**Hand-over after the visit to the county fire brigade**

They want a remote-controlled firefighting robot with a water cannon, for car parks, warehouses and gas-bottle fires where they no longer send crews in. Neighbouring brigades would join the order: 20 a year.

**Getting there**
- Not over 700 mm wide; their doorways are 720 mm clear.
- Stows in a bay 1.6 m long and 1.0 m high, nozzle level, hose off.
- Up to 230 kg ready for work, without hose.
- At least 3 km/h over rubble, wet grass and lying hoses, dragging its charged hose with 1 kN on dry concrete.
- With the water gear taken off, it carries 200 kg of kit up a 30° ramp.

**Water**
- Fed by one 76 mm hose with their claw coupling. No pump or tank on board.
- At least 1,800 l/min with 10 bar at the nozzle, from straight jet to fog.
- Aimed remotely all round, and from level to straight up.
- It should stand against its own jet at any aim, without being staked down.

**Conditions**
- 8 hours of mixed work from a 48 V battery, which suits their chargers.
- IP65, 50 °C air, and radiant heat close to the fire.
- If the radio link or the power fails, the water stops and the robot stays put, also on a slope. Crews must then be able to tow it out.

**Upkeep**
- The station workshop has a bench, hand tools and a pillar drill. Wearing parts and fuses must be changed there.

**Money**
- Works cost about €45,000 each. They won't pay for tooling up front.

**Who builds it**
- A contract machine builder with machining, welding, sheet metal, printing and assembly in house, and regular suppliers for castings, forgings, mouldings, extrusions, rubber, gears, electronics and coatings.

**Design reasoning**

**What the ramp and the jet ask**

I plan on 180 kg for the carrier and 25 kg for the water gear. With 200 kg of kit, the ramp asks 380 × 9.81 × sin 30° = 1.86 kN. At 10 bar water leaves at 44.7 m/s; through an effective 31 mm bore that is about 2,000 l/min and 1.5 kN of recoil. The recoil decides more of the layout than the driving does.

**Belts rather than wheels**

Four 300 mm wheels, each with a contact patch of about 100 × 60 mm, press on the ground with 84 kPa. Two rubber belts 140 mm wide, on axles 636 mm apart, press with 11.3 kPa and bridge gaps. At 550 mm between centres they make the robot 690 mm wide. Belts 150 mm wide would make it 700 mm, and 704.6 mm with their play on the sprockets.

A sliding axle would tension the belt, but needs a slotted, leaking hull. I keep the axles in round bores and lift two upper rollers per belt with four M10 screws. They drop 28 mm, enough to pass under the belt's 26 mm guide horns.

**Two drives across one hull**

The belt pulls at 145.5 mm radius, so the ramp takes 136 N m a side. Turning on the spot with the kit takes about 110 N m at a friction of 0.7. A 4 N m motor through 45:1 gives 160 N m after losses, and 3.6 km/h. The 6 N m brake on each rotor holds 270 N m at the sprocket.

Both drives sit on the front axle line, with 180 mm for each. Motors lying lengthwise on bevel boxes lose: the battery leaves 79 mm behind the reducers. So I put a frameless motor in a turned housing, 179.3 mm from reducer face to shaft end. The two shafts end 2.3 mm apart.

The wheel shaft has its own two roller bearings, so the reducer carries torque only. With the carrier and its kit, 380 kg, on one sprocket, 3.7 kN acts 45.5 mm outside the outer bearing. At a bearing spacing of 31 mm that bearing sees 3.7 × 76.5 / 31 = 9.1 kN. For a kerb knock under a taut belt I allow 17.7 kN, which makes 43.7 kN, against 48 kN static. That is under a tenth in hand on an assumed knock, so the real one must be measured before release, and larger or wider-spaced bearings fitted if it is harder. All four wheels use the same housing.

**A jet stronger than the robot's footing**

The jet's line lies 782 mm up when level. Holding 1.5 kN with 1.25 in hand takes 1,466 N m. Ahead, the robot pivots 318 mm behind its middle, and I estimate its centre of mass 58 mm ahead of it. That would take 397 kg; abeam, on a 275 mm lever, 543 kg; astern, on 318 − 58 = 260 mm, 575 kg. Ballast is out.

Instead a butterfly valve behind the coupling throttles the water by aim, pressure and slope. At 205 kg the robot bears 205 × 9.81 × 0.376 / (1.25 × 0.782) = 774 N level ahead, about 5 bar; I set 4.5 bar there and 3.1 bar abeam. Full pressure is allowed from 40° up ahead, 50° abeam and 65° astern. The valve's spring shuts it in 5 s when power or commands fail.

**Aiming with the jet through both axes**

The waterway loops round the side, so that the jet's line crosses both the pan and the tilt axis. The recoil then hardly turns either: 10 mm of error gives 15 N m. The nozzle's weight adds about 12 N m on tilt, and seal friction must be measured.

Spur gears would need a brake on each axis. I use a single-start worm on a 40-tooth wheel. Its lead angle of 4.8° lies under the friction angle of about 6°, so it should hold without power. The gear motor's 6.5 N m × 40 gives 73 N m even if cold grease and stiff seals leave only 28 % of it; I rate each axis at 60 N m and 16.5°/s. A 10 mm spanner on the worm's far end turns a dead axis.

Each swivel runs on two ball bearings 54 mm apart. The tilt swivel bears most: the jet's 1.5 kN acts 150 mm from its outer bearing, and loads the inner one with 1.5 × 150 / 54 = 4.2 kN, against 11.4 kN. Water pressure adds about 2.7 kN along the axis. Pan and tilt use the same swivel parts.

**Nozzle and waterway**

Water leaves between a 52 mm lip and a 45 mm baffle. A sleeve slides forward 20 mm for a jet and back for fog, moved by a 200 N screw motor. It runs on PTFE rings, since aluminium sliding on metal would score.

From the valve to the nozzle's barrel the water runs in stainless 316: 60.3 mm pipe and bought elbows, welded to turned swivel parts. The module stands on two bridges, held to the top rails by U-bolts; with it off, the rails are free for kit that clears the aerial and the hatch's handle between them. The upward jet loads the front bridge with 3.1 kN, which is why a web stands under each.

The rails are 25.4 × 4.76 mm tube in 6061-T6. Half the kit at mid span gives 981 N × 690 mm / 4 = 169 N m, or 124 MPa, against about 240 MPa yield. Rigid ends would put 62 MPa on the tube beside its welds, where about 115 MPa remains.

**A hull that threads can hold in**

The hull is 5052-H32, welded: sides 9.53 mm, skins 6.35 mm. A side in 4 mm steel would weigh 5.2 kg against 4.2 kg, and leave an M6 thread four turns instead of nine. The axle seats are bored after welding, so that distortion doesn't reach the bearings. The belly clears the ground by 66 mm.

**What twenty a year and no tooling money decide**

Cast gear cases would need patterns for 40 castings a year, so these are milled from block, with wheel bore and worm bore running right through. The rest follows the same rule:
- Plates are laser-cut and folded, with inside radii at or above their thickness.
- The frames under the rails are sawn tube.
- Shafts, wheel and motor housings and most swivel parts are turned, each housing's bearing seat in one chucking with the spigot or bore that it must match.
- Belts, reducers, motors, brakes, bearings, worm wheels, valve, battery and cameras are bought.

**Supply, leads and hoses**

A 48 V, 50 Ah battery holds 2.4 kWh, or 300 W on average over 8 hours. Converters give 24 V and 12 V. Motor phases leave axially through the end shield, so each front wheel unit enters its 130 mm seat with its leads on.

Plain plugs of the cannon's three motors would fit one another's sockets, as would some on the hull's controller, and a crossed lead could turn the jet on the crew. So coding pins key each plug on both boards to its own socket, and each lead is marked with that socket's name.

Three leads cross the pan axis in one laced loop with slack for half a turn either way. Braided hose takes water ahead of the valve's disc to three spray heads, so the robot cools itself with the cannon shut.

**Assembly and service**

The hull is welded, bored and painted. Wheel units go in from outside; each belt slides on with its two loose sprockets, then the tensioner lifts it. Battery, electronics plate and lid follow, and the water module comes last, with its U-bolts, one plug and two spray hoses on quick couplings.

Belts and rollers come off with hand tools. A hatch with ten screws opens on the hull's fuses and the battery plug with the cannon in place. The controller board's own fuses have no holder in the model yet, and need a plug-in one. The cannon's own four fuses plug into a holder on its board, under a cover with four screws; soldered ones couldn't be changed with the station's hand tools. Lifting the battery out means removing cannon, lid and electronics plate; I accept that, as it charges through a socket.

**Check against the brief**

- Width: met with belts 140 mm wide, 690 mm with the belts centred. Their 2.3 mm of play on the sprockets can add up to 4.6 mm, which makes 550 + 140 + 4.6 = 694.6 mm and leaves room for the tolerances of welded hull and rubber; whether stock belts can be trimmed to that has to be asked.
- Stowing: met, 1.45 m long and 0.87 m high with the nozzle level.
- Mass: met by estimate, 205 kg against 230 kg; the first robot must be weighed.
- Speed: 3.6 km/h by motor and gearing; over rubble, wet grass and hoses to be tested.
- Hose pull of 1 kN: the drives give 2.2 kN, but grip needs a friction of 0.5. To be tested.
- 200 kg up 30°: missed until the kit has its rack. The brakes hold it if the belts grip, which needs a friction of 0.58. The slope takes 136 of the 160 N m a side and the belts' own drag comes on top, so the climb is to be tested. The rear frame grounds at about 18°, so its four M8 bolts come out first, with the spray water's strainer unscrewed from its side. Tipping with tall loads is to be tested. A robot going over backward can crush someone, so the kit must ride in a rack on the rails; how tall that may be has to be worked out from the weighed carrier, and its weight adds to the climb.
- Feed: one claw coupling for 76 mm hose, no pump or tank; its claws must be matched to the brigade's.
- 1,800 l/min: about 2,000 expected, to be tested. The pump must also cover the loss in valve and elbows.
- Jet to fog, and aim: met by travel, with 180° of pan either way, tilt from 90° below level to 90° above and 20 mm of sleeve; the spray pattern is to be tested.
- Standing against the jet at any aim: missed at full flow. Level ahead it gets about 1,340 l/min, level abeam or astern about 1,110. The software that throttles the valve is still to be written and tested. Question to the brigade: do these flows suffice at level aim, since full flow all round would take 575 kg against the 230 kg allowed?
- 8 hours, IP65, 50 °C and radiant heat: to be tested.
- Chargers: the brigade must be asked whether theirs suit lithium iron phosphate cells and the 20 A socket.
- Failed link or power: met by spring valve, brakes and worms; the brakes hold 2 × 270 / 0.1455 = 3.7 kN against the robot's weight of 2.0 kN, so only grip limits the slope. The worms' hold under vibration is to be tested. An outside 24 V pack frees the brakes for towing; how hard crews must then pull is still to be measured.
- Station upkeep: met for belts, rollers and the fuses in holders; open for the controller board's until they have theirs. Changing pressed bearings and seals there is to be tested.
- Cost: not costed; suppliers' and builder's prices must be added up against the €45,000 before release. Shared wheel and swivel parts, bought units and no tooling serve it.

One more weak spot: the swivels' 0.2 mm end float depends on the bought wheel's hub length, to be measured on receipt.

**Before release and delivery**

The model that follows still lacks the rack and the controller board's fuse holder, which hold up its release, as do the unmeasured kerb knock and the missing cost sum. The belts' width must be settled with their supplier, and the valve's tested software must be in, before the first robot is delivered.

design.py (build123d, millimetres) builds the pieces and their assembly, and ends with product, the parts list, where each made piece names the folder of its shop programs. Its other words: bodies: what moves as one, the first standing still; joins: how the copies of a body hold; joints: a tree, each at 0 in the pose drawn; stops: copies that meet at the end of a range; couples: gears, screws, belts and cables; rolls: how it runs on the floor; cables: drawn only; order: each copy with the way it comes from, and how far; show: about six seconds of the product at work; along: threaded on before the wire is fixed; carries: the load of its use; yearly: how many are made in a year; spec: the ratings, loads, sizes and flows of such a product; drives: what moves each axis; tools: tool points with their payload; unit: two parts of one bought reducer or screw; tolerances: datums, sizes and fits that matter, by piece. Part 1 of 4:

FILE: design.py
"""Tracked fire and rescue robot with its water monitor. x forward, y to the left, z up."""

import math

from build123d import *


# Stock
PLATE, FLAT, PANEL, SHEET, THIN = 9.53, 6.35, 4.76, 3.04, 2.28
SKIN = FLAT  # of hull, lid and bridges
PITCH = {3: 0.5, 4: 0.7, 5: 0.8, 6: 1, 8: 1.25, 10: 1.5}
CLEAR = {3: 3.4, 4: 4.5, 5: 5.5, 6: 6.6, 8: 9, 10: 11}
SLIP, LEAD_IN = 0.05, 0.6  # off a spigot's diameter; chamfer at a seat's mouth
M5, H7, N7 = 0.01, 0.01, -0.02  # fits of a journal, of a bore where a bearing slides, and of one that grips it
CORD, GROOVE_W, GROOVE_H, RAMP = 2.5, 3.15, 2, 20  # O-rings, their grooves, and the angle of a slope that they pass

# Running gear
AXLE_X, AXLE_Z, TRACK_Y, TRACK_W = 318, 157, 275, 140
LINKS, TEETH, CORD_LINE = 29, 12, 2.5  # the cords lie this far inside the belt
CARCASS, TREAD, DRIVE_BAR, HORN = 8, 6, 9, 26
SPROCKET_D, SPROCKET_ROOT, SPROCKET_T, SPROCKET_TURN = 286, 256, 25.4, 5
TOOTH_TIP, TOOTH_FOOT, TOOTH_FILLET = 22, 42, 9
DISH_D, DISH_DEEP, DISH_BEVEL, HUB_D, LIGHT_D, LIGHT_PCD, LIGHTS = 176, 6, 4, 88, 30, 132, 8
WHEEL_PCD, WHEEL_SCREWS, WHEEL_PILOT, WHEEL_SINK = 64, 6, 40, 10
IDLER_X, IDLER_Z, ROLLER_D, ROLLER_IN, ROLLER_OUT, ROLLER_SEAT = -32, 335, 88, 36, 68, 47
ROLLER_LIP = 31.5  # runs close round the axle, and keeps grit off the bearing's inner seal
SHELF_X, SHELF_Z, SHELF_W, SHELF_TIP, SHELF_OUT, SHELF_UP = 13, 155, 244, 170, 102, 89  # set low, so that the rollers drop under the belt's horns
SHELF_BOLT_X, SHELF_BOLT_Z, JACK_X, JACK_Y = 106, 204, 53, (34, 84)
FOOT_Z, FOOT_L, FOOT_W, POST, POST_WALL, POST_L, IDLER_AXLE = 198, 136, 84, 63.5, 4, 62, 30

# Hull
HULL_X, HULL_Y, HULL_Z, HULL_R = 340, 190, 178, 112  # the round ends lie about HULL_X, HULL_Z
INNER_Y, DECK_Z, FLOOR_Z = HULL_Y - PLATE, HULL_Z + HULL_R, HULL_Z - HULL_R + SKIN
DECK_X, HATCH_X, HATCH_Y, DUCT_X, DECK_DUCT = 320, 234, 142, 278, (210, 24)  # hatch and cable ducts
DRAIN = (150, 82)  # a plug low in each side
RIB_X, RIB_Z, RIB_H, RIB_OUT = 300, 250, 9.525, 6.35  # the ledge along each side
BODY_X, BODY_Y, WALL_H, WALL_SEAM, WALL_R = 300, 165, 146, 190, 8
RIM_W, GASKET, LID_INSET = 25, 2, 15
RIM_Z = DECK_Z + WALL_H
LID_Z = RIM_Z + PLATE + GASKET
TOP_Z = LID_Z + SKIN
SERVICE_X, SERVICE, SERVICE_LAP = -115, (314, 268), 22  # a hatch in the lid, behind the monitor, over all fuses and the battery plug
HANDLE_Z = TOP_Z + GASKET + PANEL
GUARD_X, GUARD_Z, GUARD_H, GUARD_OUT, GUARD_SCREW = 298, 416, 56, 27, 245
VISOR_W, VISOR_Z, VISOR_H, VISOR_RIB, VISOR_OUT, VISOR_SCREW = 250, 362, 70, 28, 18, (103, 27)
CAMERA_Z, THERMAL_Y, BEZEL_D, BEZEL_PCD, BEZEL_H, WINDOW_D = 408, -64, 48, 38, 8, 28
WINDOW_T, LENS_HOLE = 3, 22  # bezel and window lie on one flat seal, which goes round the screws too
SOCKET_X, SOCKET_Z = (225, 260), 348
ISOLATOR_Y, CHARGE_Y, VENT_Y, PANEL_Z, FIBRE_Z = -75, 75, 120, 385, 353
RELEASE_Y = 40  # socket for an outside 24 V pack, which frees the brakes of a dead robot for towing
FRAME_X, TUBE, TUBE_WALL, LEAN, FRAME_TOP, ARM_SCREW_AT = 345, 38.1, 3, 25, 486, 62
RAIL_Y, RAIL_Z, RAIL_D, RAIL_WALL, RAIL_X = 225, 466, 25.4, 4.76, 366
FRAME_Z = DECK_Z + TUBE / 2
FRAME_Y = RAIL_Y - (RAIL_Z - FRAME_Z) * math.tan(math.radians(LEAN))
FRONT_BAR, REAR_BAR = (160, 66), (140, 102)  # from the middle of the round end, with 50 for a gloved hand
BAR_D, BAR_Y, LUG_Y, LUG_EYE = 22.225, 172, 160, 22
LUG_BOLTS = [(135, 22), (135, -28)]
TAB_X, TAB_Y, TAB_Z, TAB_W, TAB_T, LAMP_UP, STUD = 434, 125, 272, 34.925, 12.7, 40, 12
STOP_ANGLE, GLAND_ANGLE, GLAND_Y = 44, 52, 82  # above the level, on the round ends
STOP_PLATE, PANEL_HOLE = 39.8, 22.5
HANDLE_AT, HANDLE_SPAN, AERIAL_AT = (-104, -20), 88, (157, 120)
GUARD_BACK, GUARD_DEEP, GUARD_Y, GUARD_LOW, GUARD_HIGH = 610, 75, 205, 85, 255  # the black rear frame
GUARD_WINDOW, CHEEK_X, STRAINER_X, STRAINER_Z = (250, 96), 456, 510, 216
CHEEK_Y = LUG_Y - PLATE / 2
SPRAY_Y, BRIDGE_SPRAY_Y = 60, 100  # one sprinkler head at the rear, and one on each bridge

# Wheel units, from the hull's outer face outward
SEAT_D, FLANGE_D, FLANGE_T, FLANGE_PCD, FLANGE_SCREWS = 130, 164, 10.5, 147, 8
NOSE_D, NOSE_L, JOURNAL, WHEEL_BEARING, BEARING_W, BEARING_GAP = 96, 60, 35, 72, 17, 14
SEAL_SHAFT, SEAL_D, SEAL_W, SEAL_AT, HUB_AT = 40, 62, 7, 52, 62
WEAR_SLEEVE, WEAR_SLEEVE_AT = (40.5, 0.28, 10.5), 49.5  # diameter, wall and width of the hard stainless track of the seal's lips
SKIRT_END, SKIRT_GAP = 71, 0.5  # the housing's skirt round the hub: a labyrinth, packed with grease
BEARING_END = 2 * BEARING_W + BEARING_GAP
SPROCKET_AT = TRACK_Y - HULL_Y - SPROCKET_T / 2
STUB_D, STUB_END, STUB_KEY_AT = 30, -52, -30
REDUCER_D, REDUCER_L, REDUCER_PCD, REDUCER_SCREWS, RATIO, COVER_T = 128, 70, 108, 6, 45, 16

# Track motors, from the reducer's back inward
STATOR_D, STATOR_BORE, STACK, STACK_AT, ROTOR_BORE, WINDING = 100, 75, 25, 17, 62, 6
MOTOR_L, MOTOR_PILOT, MOTOR_PCD, SHIELD_T, SHIELD_PILOT, SHIELD_SPIGOT = 52, 80, 115, 7, 106, 3
LEAD_R, LEAD_HOLE, LEAD_ANGLES = 47, 6.5, (-27, -9, 9, 27)  # three phases and the Hall cable leave along the axis, inside the hull's seat
ROTOR_JOURNAL, ROTOR_BEARING, ROTOR_END, BACK_BEARING_AT, END_FLOAT = 17, 35, 14, 46, 0.2
BRAKE_D, BRAKE_L, BRAKE_PCD, ENCODER_L, ENCODER_HUB_D, ENCODER_HUB_L = 87, 36.3, 72, 9, 20, 14
BRAKE_AT = MOTOR_L + SHIELD_T
ROTOR_KEYS = (-13, BRAKE_AT + 9)

# Battery and electronics
BATTERY_X, BATTERY = -25, (400, 216, 190)
GRIP_X, GRIP, GRIP_BAR = 50, (76, 130, 45), 18  # two handles, sunk into its top
BEARER, BEARER_X, STRAP_Y, STRAP_W, STRAP_T, TRAY_Y = 19.05, 110, 128, 38.1, 3, 139
PAD, PAD_GAP = (STRAP_W - 2, 190, 6), 4  # foam, squeezed between strap and battery
STRAP_H = BATTERY[2] + PAD_GAP
BATTERY_Z = FLOOR_Z + BEARER + THIN
MOUNT_X, MOUNT_Y, MOUNT_H, BOARD_PLATE, BATTERY_DUCT, PLATE_DUCT = 250, 120, 20, (530, 270), (-200, -20), (80, 46)
POWER_SOCKET, POWER_PLUG = (28, 16), (34, 62)  # diameter and height; the plug stands up through the plate
PLATE_Z = DECK_Z + MOUNT_H + PANEL
PLATE_NOTCH = (244, 102)  # lets the plate up past the cameras and the isolator
DRIVE_SIZE, DRIVES_AT = (120, 90, 42), [(165, -58), (165, 58)]
CONVERTER_SIZE, CONVERTERS_AT = (100, 58, 34), [(32, 99), (32, 33)]
RADIO_SIZE, RADIO_AT = (84, 52, 28), (-12, -30)
SWITCH_SIZE, SWITCH_AT = (84, 70, 30), (-120, -52)
FIBRE_SIZE, FIBRE_AT = (56, 50, 24), (-205, 75)
FUSE_SIZE, FUSE_AT, BRANCH_FUSES_AT = (80, 30, 26), (-35, -108), (-145, -112)
CONTACTOR_SIZE, CONTACTOR_AT = (52, 52, 60), (58, -95)
MINUS_SIZE, MINUS_AT = (26, 46, 26), (67, -33)
CONTROLLER, CONTROLLER_AT, BOARD_T, BOARD_INSET, STANDOFF = (130, 126), (-97, 68), 1.6, 4.5, 8
CONTROLLER_PLUGS = {"supply": (-57, 27), "column": (-42, 56), "valve": (-25, 56), "release": (-8, 56), "left lamp": (14, 56), "right lamp": (32, 56), "left sockets": (57, 35), "right sockets": (57, 12),
                    "left brake": (58, -18), "right brake": (58, -36), "radio": (-40, -56), "stop": (-19, -56), "contactor": (-2, -56), "right drive": (15, -56), "left drive": (34, -56)}

# Monitor mount and feed
PIPE_D, PIPE_WALL, ELBOW_R, FEED_Z, FEED_X, G2, G2_PITCH = 60.3, 2.8, 50.8, 567, 74, 59.6, 2.309
BRIDGE_X, BRIDGE_W, BRIDGE_Z, BRIDGE_TOP, BRIDGE_KNEE, BRIDGE_END = (88, 280), 50, 512, 60, 185, 256
BRIDGE_FOOT = RAIL_Z + RAIL_D / 2
WEB_X, WEB_Z, WEB_Y, SADDLE_W, SADDLE_H, TENON = -20, 460, 208, 56, 38, 20
NIPPLE_L, BRANCH_X, BRANCH_H = 32, 135, 12  # a branch for the pressure transmitter
VALVE_L, VALVE_D, VALVE_BORE, VALVE_STEM, SPRINKLER_PORT = 40, 70, 48, 8, -8  # the main valve, behind the coupling
ACTUATOR, ACTUATOR_Y, ACTUATOR_MOUNT = (104, 72, 62), 56, (24, 10)  # on the far side of the pipe, on the thread of the valve's neck
COUPLING_L, COUPLING_SEAT = 42, 24
LEAD_TAB_X, LEAD_TAB, LEAD_TAB_HOLE = 214, (64, 20), 57  # holds the leads' fixed clip
BOX_AT, BOX, BOX_WALL, BOX_FLOOR, BOX_SCREW, BOX_FIX = (202, -92), (100, 120, 50), 5, 6, 7, 30
BOX_GLANDS, BOX_GLAND_Z, MONITOR_BOARD, MONITOR_PLUG_Y = (-28.5, -9.5, 9.5, 28.5), 36, (70, 100), 22
PRESSURE_PLUG, VALVE_PLUG, REAR_GLANDS = (-10, -44), (-18, 38), (-28, 4)
BOARD_FUSES, BOARD_FUSES_AT = (26, 32, 9), (14, -18)  # the holder on the monitor's board

# Monitor
PAN_X, PAN_Z, TILT_X, TILT_Z, TILT, TILT_MOTOR_ANGLE = 340, 690, 480, 782, 23, 55
# Swivels, along the axis from the worm wheel's middle
WATERWAY, SPINDLE_D, SPINDLE_FOOT, SPINDLE_TOP = 50, 60, FEED_Z + ELBOW_R - PAN_Z, 59
COLLAR_BORE, NOSE_BORE, SEAL_GAP, COLLAR_END = 65.1, 58.1, 0.25, -47  # only the O-rings touch there; each weld lies 20 or more away
SPINDLE_COLLAR, SPINDLE_NOSE = COLLAR_BORE - 2 * SEAL_GAP, NOSE_BORE - 2 * SEAL_GAP
SWIVEL_BEARING, SWIVEL_BEARING_W, WHEEL_HUB, NOSE_GROOVES, DUST_GROOVE = 78, 10, 22, (40.5, 53.5), -40
SWIVEL_FLOAT, SEAT_BAND, LENGTH_BAND = 0.2, 0.02, 0.03  # end float under the neck's shoulder, and how closely the seats and lengths that set it are held
WATER_SEAL, DUST_SEAL, WEEP_AT, WEEP_D, WEEPS = 54, 61, 48.5, 3, 4  # what passes the first water seal drains off before the second
DRAIN_D, DRAIN_W = 59.6, 3.4  # the weep holes open into this groove, which is wider than a free water seal
WHEEL_KEY, WHEEL_KEY_AT, HUB_OUT = 36, 3, 67
INDEX_D, INDEX_AT, INDEX_ANGLE, MAGNET, SENSOR_IN, SENSOR_OUT = 74, -12, 84, (4, 3), 15.5, 14  # the home sensor and its magnet
CASE_D, CASE_BORE, CASE_H, CASE_PCD, CASE_FLANGE, CASE_SPIGOT, NECK_TOP = 108, 87, 44, 97, 8, 16, 80
CASE_SCREWS, CASE_SEAL_AT, CAP_SEAL = (60, 108, 156, 204, 252, 300), 17.5, 34
MODULE, WHEEL_TEETH, WHEEL_FACE, WHEEL_D, HELIX, CENTRES = 2, 40, 16, 85.6, 4.8, 52
WORM_D, WORM_L, WORM_NECK, WORM_JOURNAL, WORM_BEARING, WORM_BEARING_W, BACKLASH = 27.7, 32, 18.4, 15, 32, 9, 0.15
LEAD = math.pi * MODULE / math.cos(math.radians(HELIX))
BOSS_Y, CAP_SCREW, CAP_R, CAP_T, CAP_SPIGOT, CAP_RECESS, ADAPTER_T = 47, 16.5, 6, 5, 2, 28.5, 8
WORM_CAP_T, OVERRIDE_D, OVERRIDE_HEX, OVERRIDE_OUT = 9, 12, 10, 11  # a 10 mm spanner turns the worm by hand
SHIM, WORM_FLOAT = 0.5, 0.1  # the shims are chosen to leave this end float
WORM_END = BOSS_Y - CAP_SPIGOT - SHIM - WORM_FLOAT / 2
GEARMOTOR_D, GEARMOTOR_L, GEARMOTOR_PCD, GEARMOTOR_PILOT, TANG, CAN_D, CAN_L = 32, 104, 22, 14, 5, 38, 120
CAN_GLAND_X, SENSOR_GLAND_X = 7.5, -9.5
CLIP_HOLE, CLIP_TAP, CLIP_W, CLIP_T, CLIP_REACH, BUNDLE, TIES_AT = (-32, -13.5), (4, 7.5), 10, 1.5, 12, 11, (45, 100)  # clips and ties of the leads
LOOP_Z = PAN_Z + NECK_TOP + ELBOW_R
TILT_Y = SPINDLE_FOOT - ELBOW_R
LOOP_Y = TILT_Y - NECK_TOP
LOOP_SPAN = math.hypot(TILT_X - PAN_X, TILT_Z - LOOP_Z)

# Nozzle, along the jet from the tilt axis
NOZZLE_D, SHROUD_WALL, BASE_AT, SHROUD_AT, CARRIER_AT, TIP_AT, LIP_AT = 88.9, 1.5, 66, 96, 246, 282, 324
BASE_FLATS, BASE_FLATS_L = 80, 20  # for a spanner
BARREL_D, BARREL_WALL, BARREL_END, TIP_D, TIP_BORE, SPIDER = 48.3, 3.2, 295, 55.8, 44, (300, 313)
TIP_BACK, BARREL_NOSE_AT, BARREL_NOSE, BARREL_SEAL_AT = 270, 281, 45.4, 287.5  # the tip centres the carrier, and seals round the barrel's nose
SLEEVE_D, SLEEVE_AT, SLEEVE_END, STROKE, GUIDE_AT, SCREW_R, CABLE_R = 100, 248, 336, 20, 253, 34, 37.3
SLEEVE_BORE, SKIRT_BORE = TIP_D + 0.6, NOZZLE_D + 0.6  # only the wear rings and the O-ring touch the sleeve
WEAR_RING, RING_PLAY, TIP_RING_AT, CARRIER_RING_AT = (4, 1.55), 0.15, 312, 276.5
SLEEVE_SEAL, SLEEVE_GROOVE = 52, (316, 97)  # its O-ring is squeezed 12 %; the groove round its mouth
BAFFLE_D, BAFFLE_END, WIPER_AT, SPIGOT_L = 45, 332, 306, 5
SEAT_AT = ELBOW_R + NIPPLE_L + 1.7  # the floor for the flat seal

UP, DOWN = (Align.CENTER, Align.CENTER, Align.MIN), (Align.CENTER, Align.CENTER, Align.MAX)
X, Y, Z = Vector(1, 0, 0), Vector(0, 1, 0), Vector(0, 0, 1)
FLIP, SIDES, MIDDLE = Rot(180, 0, 0), (-1, 1), [(0, 0)]


def frame(origin, z=Z, x=X):
    return Location(Plane(origin, x_dir=x, z_dir=z))


def lift(z):
    return Pos(0, 0, z)


def polar(radius, angle):
    return radius * math.cos(math.radians(angle)), radius * math.sin(math.radians(angle))


def ring_of(pcd, count, start=0):
    return [polar(pcd / 2, start + k * 360 / count) for k in range(count)]


def corners(x, y):
    return [(i * x, j * y) for i in SIDES for j in SIDES]


def half_section(*points):
    """The section of a turned piece: its corners as (diameter, z) or (diameter, z, chamfer)."""
    plain = [Vector(p[0] / 2, p[1]) for p in points]
    outline = []
    for k, point in enumerate(points):
        neighbours = (plain[k - 1], plain[(k + 1) % len(plain)])
        outline += [plain[k] + (n - plain[k]).normalized() * point[2] for n in neighbours] if len(point) > 2 else [plain[k]]
    with BuildSketch(Plane.XZ) as section:
        with BuildLine():
            Polyline(*outline, close=True)
        make_face()
    return section.sketch


def groove(diameter, floor, z, width=GROOVE_W):
    """Four corners of a half section, with z rising."""
    return (diameter, z), (floor, z), (floor, z + width), (diameter, z + width)


def ramp(step):
    """How far a slope runs that an O-ring passes, for a step in diameter."""
    return step / 2 / math.tan(math.radians(RAMP))


def folded(path, thick, radius):
    """The section of a bent sheet, which lies to the left of the path."""
    path = [Vector(*p) for p in path]
    runs = [(b - a).normalized() for a, b in zip(path, path[1:])]
    left = [Z.cross(run) for run in runs]
    back = [p + (a + b) * thick / (1 + a.dot(b)) for p, a, b in zip(path, left[:1] + left, left + left[-1:])]
    with BuildSketch() as section:
        Polygon(*path, *back[::-1], align=None)
        for k in range(1, len(path) - 1):
            inside, outside = (back[k], path[k]) if runs[k - 1].cross(runs[k]).Z > 0 else (path[k], back[k])
            fillet(section.vertices().sort_by_distance(inside)[0], radius)
            fillet(section.vertices().sort_by_distance(outside)[0], radius + thick)
    return section.sketch


def drill(face, spots, diameter, depth):
    """Holes down from a face of the piece being built."""
    with Locations(*[face * Pos(*spot) for spot in spots]):
        Cylinder(diameter / 2, depth, align=DOWN, mode=Mode.SUBTRACT)


def lead_in(face, diameter):
    """Chamfers the mouth of a bore in the piece being built."""
    with Locations(face):
        Cone(diameter / 2 - 1, diameter / 2 + LEAD_IN, LEAD_IN + 1, align=DOWN, mode=Mode.SUBTRACT)


def tap(face, spots, size, depth, pitch=None):
    """Blind threads, with the tap drill three pitches deeper."""
    pitch = pitch or PITCH[size]
    drill(face, spots, size, depth)
    drill(face, spots, size - pitch, depth + 3 * pitch)


def key_seat(face, length, width, depth):
    with BuildSketch(Plane(face)) as seat:
        SlotOverall(length, width)
    extrude(seat.sketch, amount=-depth, mode=Mode.SUBTRACT)


def keyway(bore, width, depth, z0, z1):
    with Locations((0, 0, z0)):
        Box(bore / 2 + depth, width, z1 - z0, align=(Align.MIN, Align.CENTER, Align.MIN), mode=Mode.SUBTRACT)


def tube(outside, wall, length):
    with BuildPart() as piece:
        with BuildSketch():
            Circle(outside / 2)
            Circle(outside / 2 - wall, mode=Mode.SUBTRACT)
        extrude(amount=length)
    return piece.part


def square_tube(side, wall):
    with BuildSketch(Plane.YZ) as section:
        RectangleRounded(side, side, wall)
        Rectangle(side - 2 * wall, side - 2 * wall, mode=Mode.SUBTRACT)
    return section.sketch


# ---------------------------------------------------------------- Hull, welded in aluminium

FLANGE_HOLES = ring_of(FLANGE_PCD, FLANGE_SCREWS, 180 / FLANGE_SCREWS)
LID_HOLES = [(k * (BODY_X - LID_INSET) / 2, s * (BODY_Y - LID_INSET)) for k in range(-2, 3) for s in SIDES] + corners(BODY_X - LID_INSET, 50)
SERVICE_OPENING = [length - 2 * SERVICE_LAP for length in SERVICE]
SERVICE_HOLES = [(i * (SERVICE[0] - SERVICE_LAP) / 2, j * (SERVICE[1] - SERVICE_LAP) / 6) for i in (-1, 0, 1) for j in (-3, -1, 1, 3) if i or abs(j) == 3]
BEZEL_HOLES = ring_of(BEZEL_PCD, 3, 90)
WALL_PATH = [(WALL_SEAM, -BODY_Y), (BODY_X, -BODY_Y), (BODY_X, BODY_Y), (WALL_SEAM, BODY_Y)]
GUARD_PATH = [(-GUARD_H / 2, GUARD_OUT - 1), (-GUARD_H / 2, 0), (GUARD_H / 2, 0), (GUARD_H / 2, GUARD_OUT - 1)]
VISOR_PATH = [(0, VISOR_H / 2), (0, VISOR_RIB / 2 - THIN), (VISOR_OUT - THIN, VISOR_RIB / 2 - THIN), (VISOR_OUT - THIN, THIN - VISOR_RIB / 2), (0, THIN - VISOR_RIB / 2), (0, -VISOR_H / 2)]
REAR_PATH = [(GUARD_DEEP, GUARD_HIGH - GUARD_LOW), (0, GUARD_HIGH - GUARD_LOW), (0, 0), (GUARD_DEEP, 0)]
THIN_R, SHEET_R, SKIN_R, FLAT_R = 3, 4, WALL_R, 8  # inside bend radii


def on_round(end, angle, y):
    """A place on the hull's round end (1 front, -1 rear), its z pointing out."""
    out, up = polar(1, angle)
    return frame((end * (HULL_X + HULL_R * out), y, HULL_Z + HULL_R * up), z=(end * out, 0, up), x=Y)


def upright(x, y, z):
    """For plates that stand along the robot: their thickness runs toward -y."""
    return frame((x, y, z), z=-Y)


def on_end_wall(y, z):
    return frame((BODY_X, y, z), z=X, x=Y)


def on_side_wall(x, side, z):
    return frame((x, side * BODY_Y, z), z=side * Y, x=-side * X)


BELLY_AT = upright(0, 0, HULL_Z)
STOP_AT = on_round(1, STOP_ANGLE, 0)
HULL_GLANDS = [on_round(1, GLAND_ANGLE, -GLAND_Y), on_round(1, GLAND_ANGLE, GLAND_Y), on_round(-1, GLAND_ANGLE, -GLAND_Y), on_round(-1, GLAND_ANGLE, -GLAND_Y / 2)]


def make_hull_side():
    with BuildPart() as side:
        with BuildSketch():
            SlotCenterToCenter(2 * HULL_X, 2 * HULL_R)
        extrude(amount=PLATE)
        for end in SIDES:
            axle = Pos(end * AXLE_X, AXLE_Z - HULL_Z, PLATE)
            drill(axle, MIDDLE, SEAT_D, PLATE)
            for face in (axle, axle * lift(-PLATE) * FLIP):
                lead_in(face, SEAT_D)
            drill(axle, FLANGE_HOLES, 6, PLATE)
        drill(lift(PLATE), [(SHELF_X + s * SHELF_BOLT_X, SHELF_BOLT_Z - HULL_Z) for s in SIDES], 8, PLATE)
        drill(lift(PLATE), [(DRAIN[0], DRAIN[1] - HULL_Z)], 16, PLATE)
    return side.part


def make_belly():
    """Floor and both round ends, rolled from one sheet."""
    with BuildPart() as belly:
        with BuildSketch():
            SlotCenterToCenter(2 * HULL_X, 2 * HULL_R)
            SlotCenterToCenter(2 * HULL_X, 2 * (HULL_R - SKIN), mode=Mode.SUBTRACT)
            with Locations((0, HULL_R)):
                Rectangle(2 * DECK_X, 4 * SKIN, mode=Mode.SUBTRACT)
        extrude(amount=INNER_Y, both=True)
        drill(BELLY_AT.inverse() * STOP_AT, MIDDLE, STOP_PLATE + 0.2, 2 * SKIN)
        for gland in HULL_GLANDS:
            drill(BELLY_AT.inverse() * gland, MIDDLE, 12, 2 * SKIN)
    return belly.part


def make_deck():
    with BuildPart() as deck:
        with BuildSketch():
            Rectangle(2 * DECK_X, 2 * INNER_Y)
            RectangleRounded(2 * HATCH_X, 2 * HATCH_Y, 5, mode=Mode.SUBTRACT)
            with Locations((-DUCT_X, 0), (DUCT_X, 0)):
                SlotOverall(*DECK_DUCT, rotation=90, mode=Mode.SUBTRACT)
        extrude(amount=SKIN)
        drill(lift(SKIN), corners(MOUNT_X, MOUNT_Y), 6, SKIN)
    return deck.part


def end_wall(cameras):
    with BuildPart() as wall:
        extrude(folded(WALL_PATH, SKIN, SKIN_R), amount=WALL_H)
        for y in cameras:
            drill(on_end_wall(y, CAMERA_Z - DECK_Z), MIDDLE, LENS_HOLE, SKIN)
            drill(on_end_wall(y, CAMERA_Z - DECK_Z), BEZEL_HOLES, CLEAR[3], SKIN)
        for side in SIDES:
            drill(on_side_wall(GUARD_SCREW, side, GUARD_Z - DECK_Z), MIDDLE, 6, SKIN)
    return wall.part


def make_front_wall():
    with BuildPart() as wall:
        add(end_wall((0, THERMAL_Y)))
        drill(on_end_wall(0, VISOR_Z - DECK_Z), corners(*VISOR_SCREW), 6, SKIN)
        for side in SIDES:
            for x in SOCKET_X:
                drill(on_side_wall(x, side, SOCKET_Z - DECK_Z), MIDDLE, 16, SKIN)
    return wall.part


def make_rear_wall():
    with BuildPart() as wall:
        add(end_wall((0,)))
        for y, diameter in ((ISOLATOR_Y, PANEL_HOLE), (CHARGE_Y, 20), (VENT_Y, 12)):
            drill(on_end_wall(-y, PANEL_Z - DECK_Z), MIDDLE, diameter, SKIN)
        drill(on_end_wall(0, FIBRE_Z - DECK_Z), [(-VENT_Y, 0), (-RELEASE_Y, 0)], 16, SKIN)
    return wall.part


def make_side_wall():
    with BuildPart() as wall:
        with BuildSketch():
            Rectangle(2 * WALL_SEAM, WALL_H)
        extrude(amount=SKIN)
    return wall.part


def lid_frame(thick, hole):
    with BuildPart() as rim:
        with BuildSketch():
            RectangleRounded(2 * BODY_X, 2 * BODY_Y, WALL_R + SKIN)
            RectangleRounded(2 * (BODY_X - RIM_W), 2 * (BODY_Y - RIM_W), 5, mode=Mode.SUBTRACT)
        extrude(amount=thick)
        drill(lift(thick), LID_HOLES, hole, thick)
    return rim.part


def make_rim():
    return lid_frame(PLATE, 6)


def make_lid_gasket():
    return lid_frame(GASKET, 7)


def make_lid():
    with BuildPart() as lid:
        with BuildSketch():
            RectangleRounded(2 * BODY_X, 2 * BODY_Y, WALL_R + SKIN)
            with Locations((SERVICE_X, 0)):
                RectangleRounded(*SERVICE_OPENING, 8, mode=Mode.SUBTRACT)
        extrude(amount=SKIN)
        drill(lift(SKIN), LID_HOLES, CLEAR[6], SKIN)
        drill(Pos(SERVICE_X, 0, SKIN), SERVICE_HOLES, 6, SKIN)
        drill(lift(SKIN), [AERIAL_AT], 12, SKIN)
    return lid.part


def make_hatch_gasket():
    with BuildPart() as gasket:
        with BuildSketch():
            RectangleRounded(*SERVICE, WALL_R + SKIN)
            RectangleRounded(*SERVICE_OPENING, 8, mode=Mode.SUBTRACT)
        extrude(amount=GASKET)
        drill(lift(GASKET), SERVICE_HOLES, 7, GASKET)
    return gasket.part


def make_hatch():
    """Comes off by its handle with the monitor in place."""
    with BuildPart() as hatch:
        with BuildSketch():
            RectangleRounded(*SERVICE, WALL_R + SKIN)
        extrude(amount=PANEL)
        drill(lift(PANEL), SERVICE_HOLES, CLEAR[6], PANEL)
        drill(Pos(HANDLE_AT[0] - SERVICE_X, HANDLE_AT[1], PANEL), [(s * HANDLE_SPAN / 2, 0) for s in SIDES], CLEAR[6], PANEL)
    return hatch.part


def make_side_guard():
    """Shields the accessory leads along the upper body."""
    with BuildPart() as guard:
        extrude(folded(GUARD_PATH, SHEET, SHEET_R), amount=GUARD_X, both=True)
        drill(frame((0, 0, 0), z=-Y), [(0, s * GUARD_SCREW) for s in SIDES], CLEAR[6], SHEET)
    return guard.part


def make_visor():
    """A hat section; its upper flange is cut back round the bezels."""
    with BuildPart() as visor:
        extrude(folded(VISOR_PATH, THIN, THIN_R), amount=VISOR_W / 2, both=True)
        face = frame((THIN, 0, 0), z=X, x=-Z)
        drill(face, corners(*VISOR_SCREW), CLEAR[6], THIN)
        drill(face, [(y, CAMERA_Z - VISOR_Z) for y in (0, THERMAL_Y)], BEZEL_D + 2, THIN)
    return visor.part


def make_side_rib():
    with BuildPart() as rib:
        Box(2 * RIB_X, RIB_OUT, RIB_H)
    return rib.part


def make_bezel():
    with BuildPart() as bezel:
        revolve(half_section((WINDOW_D + 0.4, GASKET), (BEZEL_D, GASKET, 0.3), (BEZEL_D, BEZEL_H, 1.5), (WINDOW_D - 4, BEZEL_H, 2), (WINDOW_D - 4, GASKET + WINDOW_T), (WINDOW_D + 0.4, GASKET + WINDOW_T)), Axis.Z)
        drill(lift(BEZEL_H), BEZEL_HOLES, CLEAR[3], BEZEL_H)
    return bezel.part


def make_window_seal():
    with BuildPart() as seal:
        add(tube(BEZEL_D, (BEZEL_D - LENS_HOLE) / 2, GASKET))
        drill(lift(GASKET), BEZEL_HOLES, CLEAR[3], GASKET)
    return seal.part


MITRE = (90 - LEAN) / 2
ARM_L = (FRAME_TOP - FRAME_Z) / math.cos(math.radians(LEAN))
RAIL_HOLE_AT = (RAIL_Z - FRAME_Z) / math.cos(math.radians(LEAN))
ARM_VENT = frame((ARM_SCREW_AT, -TUBE / 2, 0), z=-Y)  # lets the air out in welding; a screw shuts it


def mitred_tube(start, start_angle, end, end_angle):
    with BuildPart() as bar:
        extrude(square_tube(TUBE, TUBE_WALL), amount=2 * end, both=True)
        split(bisect_by=Plane((start, 0, 0), z_dir=(*polar(1, -start_angle), 0)))
        split(bisect_by=Plane((end, 0, 0), z_dir=(*polar(-1, -end_angle), 0)))
    return bar.part


def make_front_cross_bar():
    return mitred_tube(-FRAME_Y, MITRE, FRAME_Y, -MITRE)


def make_rear_cross_bar():
    with BuildPart() as bar:
        add(make_front_cross_bar())
        drill(frame((SPRAY_Y, TUBE / 2, 0), z=Y), MIDDLE, 12, TUBE_WALL)
    return bar.part


def make_frame_arm():
    with BuildPart() as arm:
        add(mitred_tube(0, MITRE, ARM_L, -LEAN))
        drill(lift(TUBE / 2), [(RAIL_HOLE_AT, 0)], RAIL_D + 0.1, TUBE)
        drill(ARM_VENT, MIDDLE, 6, TUBE_WALL)
    return arm.part


def make_arm_cap():
    with BuildPart() as cap:
        with BuildSketch():
            RectangleRounded(TUBE, round(TUBE / math.cos(math.radians(LEAN))), TUBE_WALL)
        extrude(amount=SHEET)
    return cap.part


def make_rail():
    return tube(RAIL_D, RAIL_WALL, 2 * RAIL_X)


def make_grab_bar():
    with BuildPart() as bar:
        Cylinder(BAR_D / 2, 2 * BAR_Y)
    return bar.part


def lug(outline, bar, bolts):
    with BuildPart() as piece:
        with BuildSketch() as flat:
            Polygon(*outline, align=None)
            fillet(flat.vertices().filter_by_position(Axis.X, HULL_R, 2 * HULL_R), 16)
            Circle(HULL_R, mode=Mode.SUBTRACT)
        extrude(amount=PLATE)
        drill(lift(PLATE), [bar], BAR_D + 0.3, PLATE)
        if bolts:
            drill(lift(PLATE), bolts, CLEAR[8], PLATE)
    return piece.part


def make_front_lug():
    x, z = FRONT_BAR
    return lug([(100, 5), (x + LUG_EYE, z - LUG_EYE), (x + LUG_EYE, z + LUG_EYE + 2), (70, 75)], FRONT_BAR, [])


def make_rear_lug():
    x, z = REAR_BAR
    return lug([(90, -45), (150, -45), (150, 58), (x + LUG_EYE, z - LUG_EYE), (x + LUG_EYE, z + LUG_EYE), (x - LUG_EYE, z + LUG_EYE), (60, 86)], REAR_BAR, LUG_BOLTS)


TAB_BEVEL = math.degrees(math.asin((TAB_Z - TAB_T / 2 - HULL_Z) / HULL_R))  # its root lies on the round end
TAB_ROOT = HULL_X + polar(HULL_R, TAB_BEVEL)[0] - TAB_X


def make_lamp_tab():
    with BuildPart() as tab:
        with Locations((TAB_W / 2, 0)):
            Box(2 * TAB_W, TAB_W, TAB_T, align=(Align.MAX, Align.CENTER, Align.MAX))
        out, up = polar(1, TAB_BEVEL)
        split(bisect_by=Plane((TAB_ROOT, 0, -TAB_T / 2), z_dir=(out, 0, up)))
        drill(Pos(), MIDDLE, 8, TAB_T)
    return tab.part


def make_stop_plate():
    """A flat seat for the stop button, let into the round end."""
    return tube(STOP_PLATE, (STOP_PLATE - PANEL_HOLE) / 2, FLAT)


def make_rear_frame():
    with BuildPart() as channel:
        extrude(folded(REAR_PATH, SKIN, SKIN_R), amount=GUARD_Y, both=True)
        with BuildSketch(Plane((0, (GUARD_HIGH - GUARD_LOW) / 2, 0), x_dir=Z, z_dir=X)):
            RectangleRounded(*GUARD_WINDOW, 8)
        extrude(amount=SKIN, mode=Mode.SUBTRACT)
    return channel.part


STRAINER_HOLES = [(STRAINER_X - HULL_X + s * 10, STRAINER_Z - HULL_Z) for s in SIDES]


def make_cheek():
    """Carries the rear frame. x runs backward from the middle of the round end."""
    front, back = CHEEK_X - HULL_X, GUARD_BACK - HULL_X - SKIN
    low, high, nick = GUARD_LOW + SKIN - HULL_Z, GUARD_HIGH - SKIN - HULL_Z, SKIN_R + 1
    with BuildPart() as cheek:
        with BuildSketch():
            Polygon((front, low), (back - nick, low), (back, low + nick), (back, high - nick), (back - nick, high), (front + 45, high), (front, 38), align=None)
        extrude(amount=FLAT)
        drill(lift(FLAT), LUG_BOLTS, CLEAR[8], FLAT)
        drill(lift(FLAT), STRAINER_HOLES, CLEAR[6], FLAT)
    return cheek.part


# ---------------------------------------------------------------- Battery bay and electronics plate

TRAY_X, STRAP_IN = BATTERY[0] / 2 + 3 + THIN, BATTERY[1] / 2 + 1
TRAY_PATH = [(-TRAY_X, 30), (-TRAY_X, 0), (TRAY_X, 0), (TRAY_X, 30)]
STRAP_PATH = [(-TRAY_Y, 0), (-STRAP_IN, 0), (-STRAP_IN, STRAP_H), (STRAP_IN, STRAP_H), (STRAP_IN, 0), (TRAY_Y, 0)]
MODULES = [*[(DRIVE_SIZE, at) for at in DRIVES_AT], *[(CONVERTER_SIZE, at) for at in CONVERTERS_AT], (RADIO_SIZE, RADIO_AT), (SWITCH_SIZE, SWITCH_AT), (FIBRE_SIZE, FIBRE_AT),
           (FUSE_SIZE, FUSE_AT), (FUSE_SIZE, BRANCH_FUSES_AT), (CONTACTOR_SIZE, CONTACTOR_AT), (MINUS_SIZE, MINUS_AT)]
EAR = 4  # thickness of the modules' feet


def ears(size):
    return [(s * (size[0] / 2 + 5), s * (size[1] / 2 - 8)) for s in SIDES]


def board_holes(size):
    return corners(size[0] / 2 - BOARD_INSET, size[1] / 2 - BOARD_INSET)


def make_bearer():
    with BuildPart() as bearer:
        Box(BEARER, 350, BEARER, align=UP)
        tap(lift(BEARER), [(0, s * STRAP_Y) for s in SIDES], 6, 13)
    return bearer.part


def make_battery_tray():
    with BuildPart() as tray:
        extrude(folded(TRAY_PATH, THIN, THIN_R), amount=TRAY_Y, both=True)
        drill(frame((0, 0, 0), z=-Y), corners(BEARER_X, STRAP_Y), CLEAR[6], THIN)
    return tray.part


def make_battery_strap():
    with BuildPart() as strap:
        extrude(folded(STRAP_PATH, STRAP_T, SHEET_R), amount=STRAP_W / 2, both=True)
        drill(frame((0, 0, 0), z=-Y), [(s * STRAP_Y, 0) for s in SIDES], CLEAR[6], STRAP_T)
    return strap.part


def make_electronics_plate():
    with BuildPart() as plate:
        with BuildSketch():
            RectangleRounded(*BOARD_PLATE, 10)
            with GridLocations(BOARD_PLATE[0] + 20, 0, 2, 1):
                RectangleRounded(BOARD_PLATE[0] + 20 - 2 * PLATE_NOTCH[0], 2 * PLATE_NOTCH[1], 5, mode=Mode.SUBTRACT)
            with Locations(BATTERY_DUCT):
                SlotOverall(*PLATE_DUCT, rotation=90, mode=Mode.SUBTRACT)
        extrude(amount=PANEL)
        drill(lift(PANEL), corners(MOUNT_X, MOUNT_Y), CLEAR[6], PANEL)
        for size, at in MODULES:
            drill(Pos(*at, PANEL), ears(size), 4, PANEL)
        drill(Pos(*CONTROLLER_AT, PANEL), board_holes(CONTROLLER), 3, PANEL)
    return plate.part


def bare_board(size):
    with BuildPart() as board:
        with BuildSketch():
            Rectangle(*size)
        extrude(amount=BOARD_T)
        drill(lift(BOARD_T), board_holes(size), 3.2, BOARD_T)
    return board.part


def make_controller_board():
    return bare_board(CONTROLLER)


def make_monitor_board():
    return bare_board(MONITOR_BOARD)


# ---------------------------------------------------------------- Running gear

WHEEL_HOLES = ring_of(WHEEL_PCD, WHEEL_SCREWS, 30)
REDUCER_HOLES = ring_of(REDUCER_PCD, REDUCER_SCREWS)
MOTOR_HOLES = ring_of(MOTOR_PCD, 4, 45)
BRAKE_HOLES = ring_of(BRAKE_PCD, 3, 90)
LEAD_HOLES = [polar(LEAD_R, angle) for angle in LEAD_ANGLES]
SEAT_GROOVE = -6.2
SHELF_PATH = [(0, SHELF_UP), (0, 0), (SHELF_OUT, 0)]
FOOT_Y = sum(JACK_Y) / 2


def make_sprocket():
    with BuildPart() as sprocket:
        with BuildSketch() as outline:
            Circle(SPROCKET_ROOT / 2)
            with PolarLocations(0, TEETH):
                Polygon((SPROCKET_ROOT / 2 - 4, -TOOTH_FOOT / 2), (SPROCKET_D / 2, -TOOTH_TIP / 2), (SPROCKET_D / 2, TOOTH_TIP / 2), (SPROCKET_ROOT / 2 - 4, TOOTH_FOOT / 2), align=None)
            Circle(SPROCKET_D / 2 - 0.05, mode=Mode.INTERSECT)
            fillet([v for v in outline.vertices() if Vector(v).length < SPROCKET_ROOT / 2 + 1], TOOTH_FILLET)
            fillet([v for v in outline.vertices() if Vector(v).length > SPROCKET_D / 2 - 1], 4)
        extrude(amount=SPROCKET_T)
        floor = SPROCKET_T - DISH_DEEP
        revolve(half_section((HUB_D, floor), (DISH_D, floor), (DISH_D, SPROCKET_T - DISH_BEVEL), (DISH_D + 2 * DISH_BEVEL, SPROCKET_T),
                             (HUB_D - DISH_BEVEL, SPROCKET_T), (HUB_D, SPROCKET_T - DISH_BEVEL / 2)), Axis.Z, mode=Mode.SUBTRACT)
        drill(lift(SPROCKET_T), ring_of(LIGHT_PCD, LIGHTS), LIGHT_D, SPROCKET_T)
        drill(lift(SPROCKET_T), MIDDLE, WHEEL_PILOT, SPROCKET_T)
        drill(lift(SPROCKET_T), WHEEL_HOLES, CLEAR[8], SPROCKET_T)
        drill(lift(SPROCKET_T), WHEEL_HOLES, 14.5, WHEEL_SINK)
    return sprocket.part


def make_bearing_housing():
    with BuildPart() as housing:
        revolve(half_section(
            (WHEEL_BEARING, -PLATE, 1), (SEAT_D - SLIP, -PLATE, 1), *groove(SEAT_D - SLIP, SEAT_D - 2 * GROOVE_H, SEAT_GROOVE), (SEAT_D - SLIP, 0),
            (FLANGE_D, 0, 0.5), (FLANGE_D, FLANGE_T, 1), (NOSE_D, FLANGE_T, 0.5), (NOSE_D, SKIRT_END, 1),
            (HUB_D + 2 * SKIRT_GAP, SKIRT_END, 0.5), (HUB_D + 2 * SKIRT_GAP, NOSE_L), (SEAL_D, NOSE_L, 0.8), (SEAL_D, SEAL_AT), (SEAL_D - 4, SEAL_AT), (SEAL_D - 4, BEARING_END), (WHEEL_BEARING, BEARING_END),
            *groove(WHEEL_BEARING, 75, -2.65, 2.65)[::-1]), Axis.Z)  # groove for a DIN 472 circlip
        drill(lift(FLANGE_T), FLANGE_HOLES, CLEAR[6], FLANGE_T)
        drill(lift(FLANGE_T), REDUCER_HOLES, CLEAR[6], FLANGE_T + PLATE)
    return housing.part


def wheel_shaft(*inner_end):
    top = SPROCKET_AT + SPROCKET_T - 1
    with BuildPart() as shaft:
        revolve(half_section(
            *inner_end, *groove(JOURNAL + M5, 33, -1.6, 1.6), (JOURNAL + M5, BEARING_END), (SEAL_SHAFT, BEARING_END, 0.8), (SEAL_SHAFT, HUB_AT, 1.5),
            (HUB_D, HUB_AT, 0.5), (HUB_D, SPROCKET_AT, 0.5), (WHEEL_PILOT - SLIP, SPROCKET_AT), (WHEEL_PILOT - SLIP, top, 1),
            (24, top, 1), (24, top - 6), (0, top - 6)), Axis.Z)
        drill(lift(SPROCKET_AT), WHEEL_HOLES, 8, SPROCKET_AT - HUB_AT)
    return shaft.part


def make_drive_shaft():
    with BuildPart() as shaft:
        add(wheel_shaft((0, STUB_END), (STUB_D, STUB_END, 1), (STUB_D, -5), (JOURNAL + M5, -5, 1)))
        key_seat(frame((STUB_D / 2, 0, STUB_KEY_AT), z=X, x=Z), 40, 8, 4)  # DIN 6885
    return shaft.part


def make_idle_shaft():
    return wheel_shaft((0, -5), (JOURNAL + M5, -5, 1))


def bearing_spacer(bore, outside):
    with BuildPart() as spacer:
        revolve(half_section((bore, 0, 0.5), (outside, 0, 0.5), (outside, BEARING_GAP, 0.5), (bore, BEARING_GAP, 0.5)), Axis.Z)
    return spacer.part


def make_inner_spacer():
    return bearing_spacer(JOURNAL + 0.2, 43)


def make_outer_spacer():
    return bearing_spacer(64, WHEEL_BEARING - 0.2)


def make_axle_cover():
    """Shuts the rear bearing housings where the front ones carry a reducer."""
    with BuildPart() as cover:
        revolve(half_section((0, -4), (WHEEL_BEARING - SLIP, -4, 0.5), (WHEEL_BEARING - SLIP, 0), (REDUCER_D, 0, 0.5), (REDUCER_D, COVER_T, 1), (0, COVER_T)), Axis.Z)
        drill(lift(COVER_T), REDUCER_HOLES, 6, COVER_T)
    return cover.part


def make_motor_housing():
    with BuildPart() as housing:
        revolve(half_section(
            (30, -3), (MOTOR_PILOT - SLIP, -3, 0.5), (MOTOR_PILOT - SLIP, 0), (REDUCER_D, 0, 0.5), (REDUCER_D, MOTOR_L, 0.5),
            (SHIELD_PILOT + SLIP, MOTOR_L, 0.3), (SHIELD_PILOT + SLIP, MOTOR_L - SHIELD_SPIGOT - 0.5), (STATOR_D + SLIP, MOTOR_L - SHIELD_SPIGOT - 0.5, 0.5), (STATOR_D + SLIP, STACK_AT), (STATOR_D - 3, STACK_AT), (STATOR_D - 3, 10),
            (ROTOR_BEARING, 10, 0.5), (ROTOR_BEARING, 0), (30, 0)), Axis.Z)
        drill(lift(MOTOR_L), MOTOR_HOLES, CLEAR[5], MOTOR_L)
    return housing.part


def make_end_shield():
    """Steel, since the brake's disc rubs on it."""
    floor = BACK_BEARING_AT + 10 + END_FLOAT
    with BuildPart() as shield:
        revolve(half_section(
            (ROTOR_BEARING, BACK_BEARING_AT, 0.5), (46, BACK_BEARING_AT, 0.5), (46, MOTOR_L - SHIELD_SPIGOT), (SHIELD_PILOT, MOTOR_L - SHIELD_SPIGOT, 0.5), (SHIELD_PILOT, MOTOR_L),
            (REDUCER_D, MOTOR_L, 0.5), (REDUCER_D, BRAKE_AT, 0.5), (30, BRAKE_AT), (30, floor), (ROTOR_BEARING, floor)), Axis.Z)
        drill(lift(BRAKE_AT), MOTOR_HOLES, CLEAR[5], SHIELD_T)
        drill(lift(BRAKE_AT), BRAKE_HOLES, 4, SHIELD_T + SHIELD_SPIGOT)
        drill(lift(BRAKE_AT), LEAD_HOLES, LEAD_HOLE, SHIELD_T + SHIELD_SPIGOT)
    return shield.part

def make_rotor_shaft():
    rotor, end = (STACK_AT - 2, STACK_AT + STACK + 2), BRAKE_AT + BRAKE_L + ENCODER_HUB_L
    with BuildPart() as shaft:
        revolve(half_section(
            (0, -23), (ROTOR_END, -23, 0.5), (ROTOR_END, -1), (ROTOR_JOURNAL + M5, -1, 0.5), (ROTOR_JOURNAL + M5, 10), (22, 10), (22, rotor[0] - 2),
            (ROTOR_BORE + 4, rotor[0] - 2), (ROTOR_BORE + 4, rotor[0]), (ROTOR_BORE - 0.03, rotor[0]), (ROTOR_BORE - 0.03, rotor[1], 0.5),
            (22, rotor[1]), (22, BACK_BEARING_AT), (ROTOR_JOURNAL + M5, BACK_BEARING_AT), (ROTOR_JOURNAL + M5, BRAKE_AT - 2, 0.5),
            (ROTOR_END, BRAKE_AT - 2), (ROTOR_END, end, 0.5), (0, end)), Axis.Z)
        for z in ROTOR_KEYS:
            key_seat(frame((ROTOR_END / 2, 0, z), z=X, x=Z), 16, 5, 3)  # DIN 6885
    return shaft.part


def make_shelf():
    with BuildPart() as shelf:
        extrude(folded(SHELF_PATH, FLAT, FLAT_R), amount=SHELF_W / 2, both=True)
        with BuildSketch(Plane.XZ):
            for s in SIDES:
                Polygon(*[(40, s * SHELF_W / 2), (SHELF_OUT, s * SHELF_TIP / 2), (SHELF_OUT, s * SHELF_W / 2)][::s], align=None)
        extrude(amount=-FLAT, mode=Mode.SUBTRACT)
        drill(frame((0, 0, 0), z=-Y), [(y, s * JACK_X) for y in JACK_Y for s in SIDES], CLEAR[10], FLAT)
        drill(frame((FLAT, SHELF_BOLT_Z - SHELF_Z, 0), z=X, x=Z), [(s * SHELF_BOLT_X, 0) for s in SIDES], CLEAR[8], FLAT)
    return shelf.part


JACK_HOLES = corners(JACK_X, JACK_Y[1] - FOOT_Y)


def make_tensioner_foot():
    with BuildPart() as foot:
        with BuildSketch():
            RectangleRounded(FOOT_L, FOOT_W, 8)
        extrude(amount=PLATE)
        drill(lift(PLATE), JACK_HOLES, 10, PLATE)
    return foot.part


def make_tensioner_post():
    with BuildPart() as post:
        extrude(square_tube(POST, POST_WALL), amount=POST_L)
    return post.part


def make_tensioner_arm():
    eye = Vector(IDLER_X - SHELF_X, IDLER_Z - FOOT_Z - PLATE)
    with BuildPart() as arm:
        with BuildSketch() as outline:
            Polygon((-POST / 2, 0), (POST / 2, 0), (POST / 2, POST + 4), eye + (20, 27), eye + (-52, 27), (-POST / 2, POST + 13), align=None)
            fillet(outline.vertices().group_by(Axis.Y)[-1], 16)
        extrude(amount=PLATE)
        drill(lift(PLATE), [eye], IDLER_AXLE + 0.3, PLATE)
    return arm.part


def make_idler_axle():
    half = [(IDLER_AXLE, ROLLER_SEAT, 0.5), (25, ROLLER_SEAT), *groove(25, 23.9, ROLLER_SEAT + 15, 1.3), (25, ROLLER_OUT - 2, 0.8), (0, ROLLER_OUT - 2)]
    with BuildPart() as axle:
        revolve(half_section(*half, *[(p[0], -p[1], *p[2:]) for p in half[::-1]]), Axis.Z)
    return axle.part


def make_roller():
    with BuildPart() as roller:
        revolve(half_section((ROLLER_LIP, ROLLER_IN, 0.5), (ROLLER_D, ROLLER_IN, 2), (ROLLER_D, ROLLER_OUT, 2), (52 + N7, ROLLER_OUT, 1),
                             *groove(52 + N7, 55, ROLLER_SEAT + 15, 2.15)[::-1], (52 + N7, ROLLER_SEAT), (45, ROLLER_SEAT), (45, ROLLER_SEAT - 2), (ROLLER_LIP, ROLLER_SEAT - 2)), Axis.Z)
    return roller.part


PITCH_R = SPROCKET_D / 2 + CORD_LINE
PULLEYS = [(Vector(AXLE_X, AXLE_Z), PITCH_R), (Vector(IDLER_X, IDLER_Z), ROLLER_D / 2 + CORD_LINE), (Vector(-AXLE_X, AXLE_Z), PITCH_R)]


def belt_line(out=0):
    """Arcs and runs round the sprockets and the idler, from the bottom of the front sprocket forward."""
    normals = [math.degrees(math.atan2((b - a).Y, (b - a).X) - math.acos((r - s) / (b - a).length)) for (a, r), (b, s) in zip(PULLEYS, PULLEYS[1:] + PULLEYS[:1])]
    edges = []
    for k, (centre, radius) in enumerate(PULLEYS):
        wrap, (ahead, its_radius) = (normals[k] - normals[k - 1]) % 360, PULLEYS[(k + 1) % 3]
        edges.append(Edge.make_three_point_arc(*[centre + polar(radius + out, normals[k - 1] + part * wrap) for part in (0, 0.5, 1)]))
        edges.append(Edge.make_line(centre + polar(radius + out, normals[k]), ahead + polar(its_radius + out, normals[k])))
    return edges


LINK = sum(edge.length for edge in belt_line()) / LINKS


def links(phase):
    """One place a link, x along the belt and y inward; phase 0 is where a tooth stands."""
    edges, places = belt_line(), []
    for k in range(LINKS):
        run = (math.radians(SPROCKET_TURN) * PITCH_R + (k + phase) * LINK) % (LINKS * LINK)
        for edge in edges:
            if 0 <= run < edge.length:
                places.append(frame(edge @ (run / edge.length), x=edge % (run / edge.length)))
            run -= edge.length
    return places


def make_track():
    back, centre_gap, horns = CARCASS - CORD_LINE, 4, (15, 32)
    with BuildPart() as track:
        extrude(Face(Wire(belt_line(back)), [Wire(belt_line(-CORD_LINE))]), amount=TRACK_W / 2, both=True)
        for side, phase in ((-1, 0.25), (1, 0.75)):  # two staggered rows of tread blocks
            with BuildSketch(Plane.XY.offset(side * centre_gap)):
                add(Face(Wire(belt_line(back + TREAD)), [Wire(belt_line(back - 1))]))
                with Locations(*links(phase)):
                    Polygon((-22, -back - 12), (22, -back - 12), (10, 0.5 - back), (-10, 0.5 - back), align=None, mode=Mode.SUBTRACT)
            extrude(amount=side * (TRACK_W / 2 - centre_gap), dir=Z)
        with BuildSketch():  # drive bars
            with Locations(*links(0.5)):
                Polygon((-21, 0), (21, 0), (14, CORD_LINE + DRIVE_BAR), (-14, CORD_LINE + DRIVE_BAR), align=None)
        extrude(amount=horns[0], both=True)
        for side in SIDES:  # guide horns
            with BuildSketch(Plane.XY.offset(side * horns[0])):
                with Locations(*links(0.5)):
                    Polygon((-13, 0), (13, 0), (5, CORD_LINE + HORN), (-5, CORD_LINE + HORN), align=None)
            extrude(amount=side * (horns[1] - horns[0]), dir=Z)
    return track.part


# ---------------------------------------------------------------- Monitor mount and waterway, welded in stainless steel

BRIDGE_RISE = BRIDGE_Z - SKIN - BRIDGE_FOOT
BRIDGE_PATH = [(-BRIDGE_END, 0), (-BRIDGE_KNEE, 0), (-BRIDGE_TOP, BRIDGE_RISE), (BRIDGE_TOP, BRIDGE_RISE), (BRIDGE_KNEE, 0), (BRIDGE_END, 0)]
PIPE_BOLT_R, RAIL_BOLT_R = PIPE_D / 2 + 4, RAIL_D / 2 + 3
PIPE_BOLT_LEG, RAIL_BOLT_LEG, LEG_THREAD = 74, 28, 20
PIPE_BORE = PIPE_D - 2 * PIPE_WALL
FEED_L = PAN_X - ELBOW_R - FEED_X
SIDE_PIPE_L, LOOP_PIPE_L = -LOOP_Y - ELBOW_R, LOOP_SPAN - 2 * ELBOW_R
BOX_HOLES = corners(BOX[0] / 2 - BOX_SCREW, BOX[1] / 2 - BOX_SCREW)
BRIDGE_SLOPE = Vector(BRIDGE_KNEE - BRIDGE_TOP, -BRIDGE_RISE).normalized()
BRIDGE_SPRAY = frame((BRIDGE_TOP, BRIDGE_RISE), z=Z.cross(BRIDGE_SLOPE), x=Z) * Pos(0, BRIDGE_SPRAY_Y - BRIDGE_TOP, SKIN)
TRAY_FRONT = BRIDGE_X[1] + WEB_X - SKIN / 2 - BOX_AT[0]
PRESSURE_GLAND, VALVE_GLAND = (frame((-BOX[0] / 2, y, BOX_GLAND_Z), z=-X, x=Z) for y in REAR_GLANDS)


def make_bridge():
    with BuildPart() as bridge:
        extrude(folded(BRIDGE_PATH, SKIN, SKIN_R), amount=BRIDGE_W / 2, both=True)
        drill(frame((0, 0, 0), z=-Y), [(s * RAIL_Y + t * RAIL_BOLT_R, 0) for s in SIDES for t in SIDES], CLEAR[6], SKIN)
        drill(frame((0, BRIDGE_RISE, 0), z=-Y), [(s * PIPE_BOLT_R, 0) for s in SIDES], CLEAR[8], SKIN)
        drill(BRIDGE_SPRAY, MIDDLE, 12, SKIN)
        with Locations((0, BRIDGE_RISE + SKIN / 2)):  # for the saddle's tenon
            Box(TENON + 0.6, SKIN, PLATE + 0.6, mode=Mode.SUBTRACT)
    return bridge.part


def make_bridge_web():
    # stiffens the bridge against the jet's recoil
    low = WEB_Z - BRIDGE_FOOT
    with BuildPart() as web:
        with BuildSketch() as outline:
            Polygon((-WEB_Y, 0), (-WEB_Y, low), (WEB_Y, low), (WEB_Y, 0), *BRIDGE_PATH[4:0:-1], align=None)
            fillet(outline.vertices().filter_by_position(Axis.X, -BRIDGE_KNEE - 1, BRIDGE_KNEE + 1), SKIN_R + SKIN)
        extrude(amount=SKIN)
    return web.part


def make_saddle():
    """Welded under the feed pipe: its foot takes the torque of a sideways jet, its tenon the recoil."""
    with BuildPart() as saddle:
        with BuildSketch():
            with Locations((0, BRIDGE_Z - FEED_Z)):
                Rectangle(SADDLE_W, SADDLE_H, align=(Align.CENTER, Align.MIN))
                Rectangle(TENON, SKIN - 0.5, align=(Align.CENTER, Align.MAX))
            Circle(PIPE_D / 2, mode=Mode.SUBTRACT)
        extrude(amount=PLATE)
    return saddle.part


def make_lead_tab():
    """Welded to the feed pipe, whose axis is its origin"""
    with BuildPart() as tab:
        with BuildSketch() as outline:
            Rectangle(*LEAD_TAB, align=(Align.MIN, Align.CENTER))
            fillet(outline.vertices().group_by(Axis.X)[-1], 5)
            Circle(PIPE_D / 2, mode=Mode.SUBTRACT)
        extrude(amount=PANEL)
        drill(lift(PANEL), [(LEAD_TAB_HOLE, 0)], 4, PANEL)
    return tab.part


def u_bolt(size, radius, leg):
    with BuildPart() as bolt:
        with BuildLine(Plane.XZ) as path:
            Line((-radius, -leg), (-radius, 0))
            ThreePointArc((-radius, 0), (0, radius), (radius, 0))
            Line((radius, 0), (radius, -leg))
        with BuildSketch(Plane((-radius, 0, -leg))):
            Circle(size / 2)
        sweep(path=path.line)
    return bolt.part


def make_pipe_bolt():
    return u_bolt(8, PIPE_BOLT_R, PIPE_BOLT_LEG)


def make_rail_bolt():
    return u_bolt(6, RAIL_BOLT_R, RAIL_BOLT_LEG)


def make_feed_pipe():
    with BuildPart() as pipe:
        add(tube(PIPE_D, PIPE_WALL, FEED_L))
        drill(frame((PIPE_D / 2, 0, -FEED_X), z=X, x=Z), [(BRANCH_X, 0)], 14, 3 * PIPE_WALL)
    return pipe.part
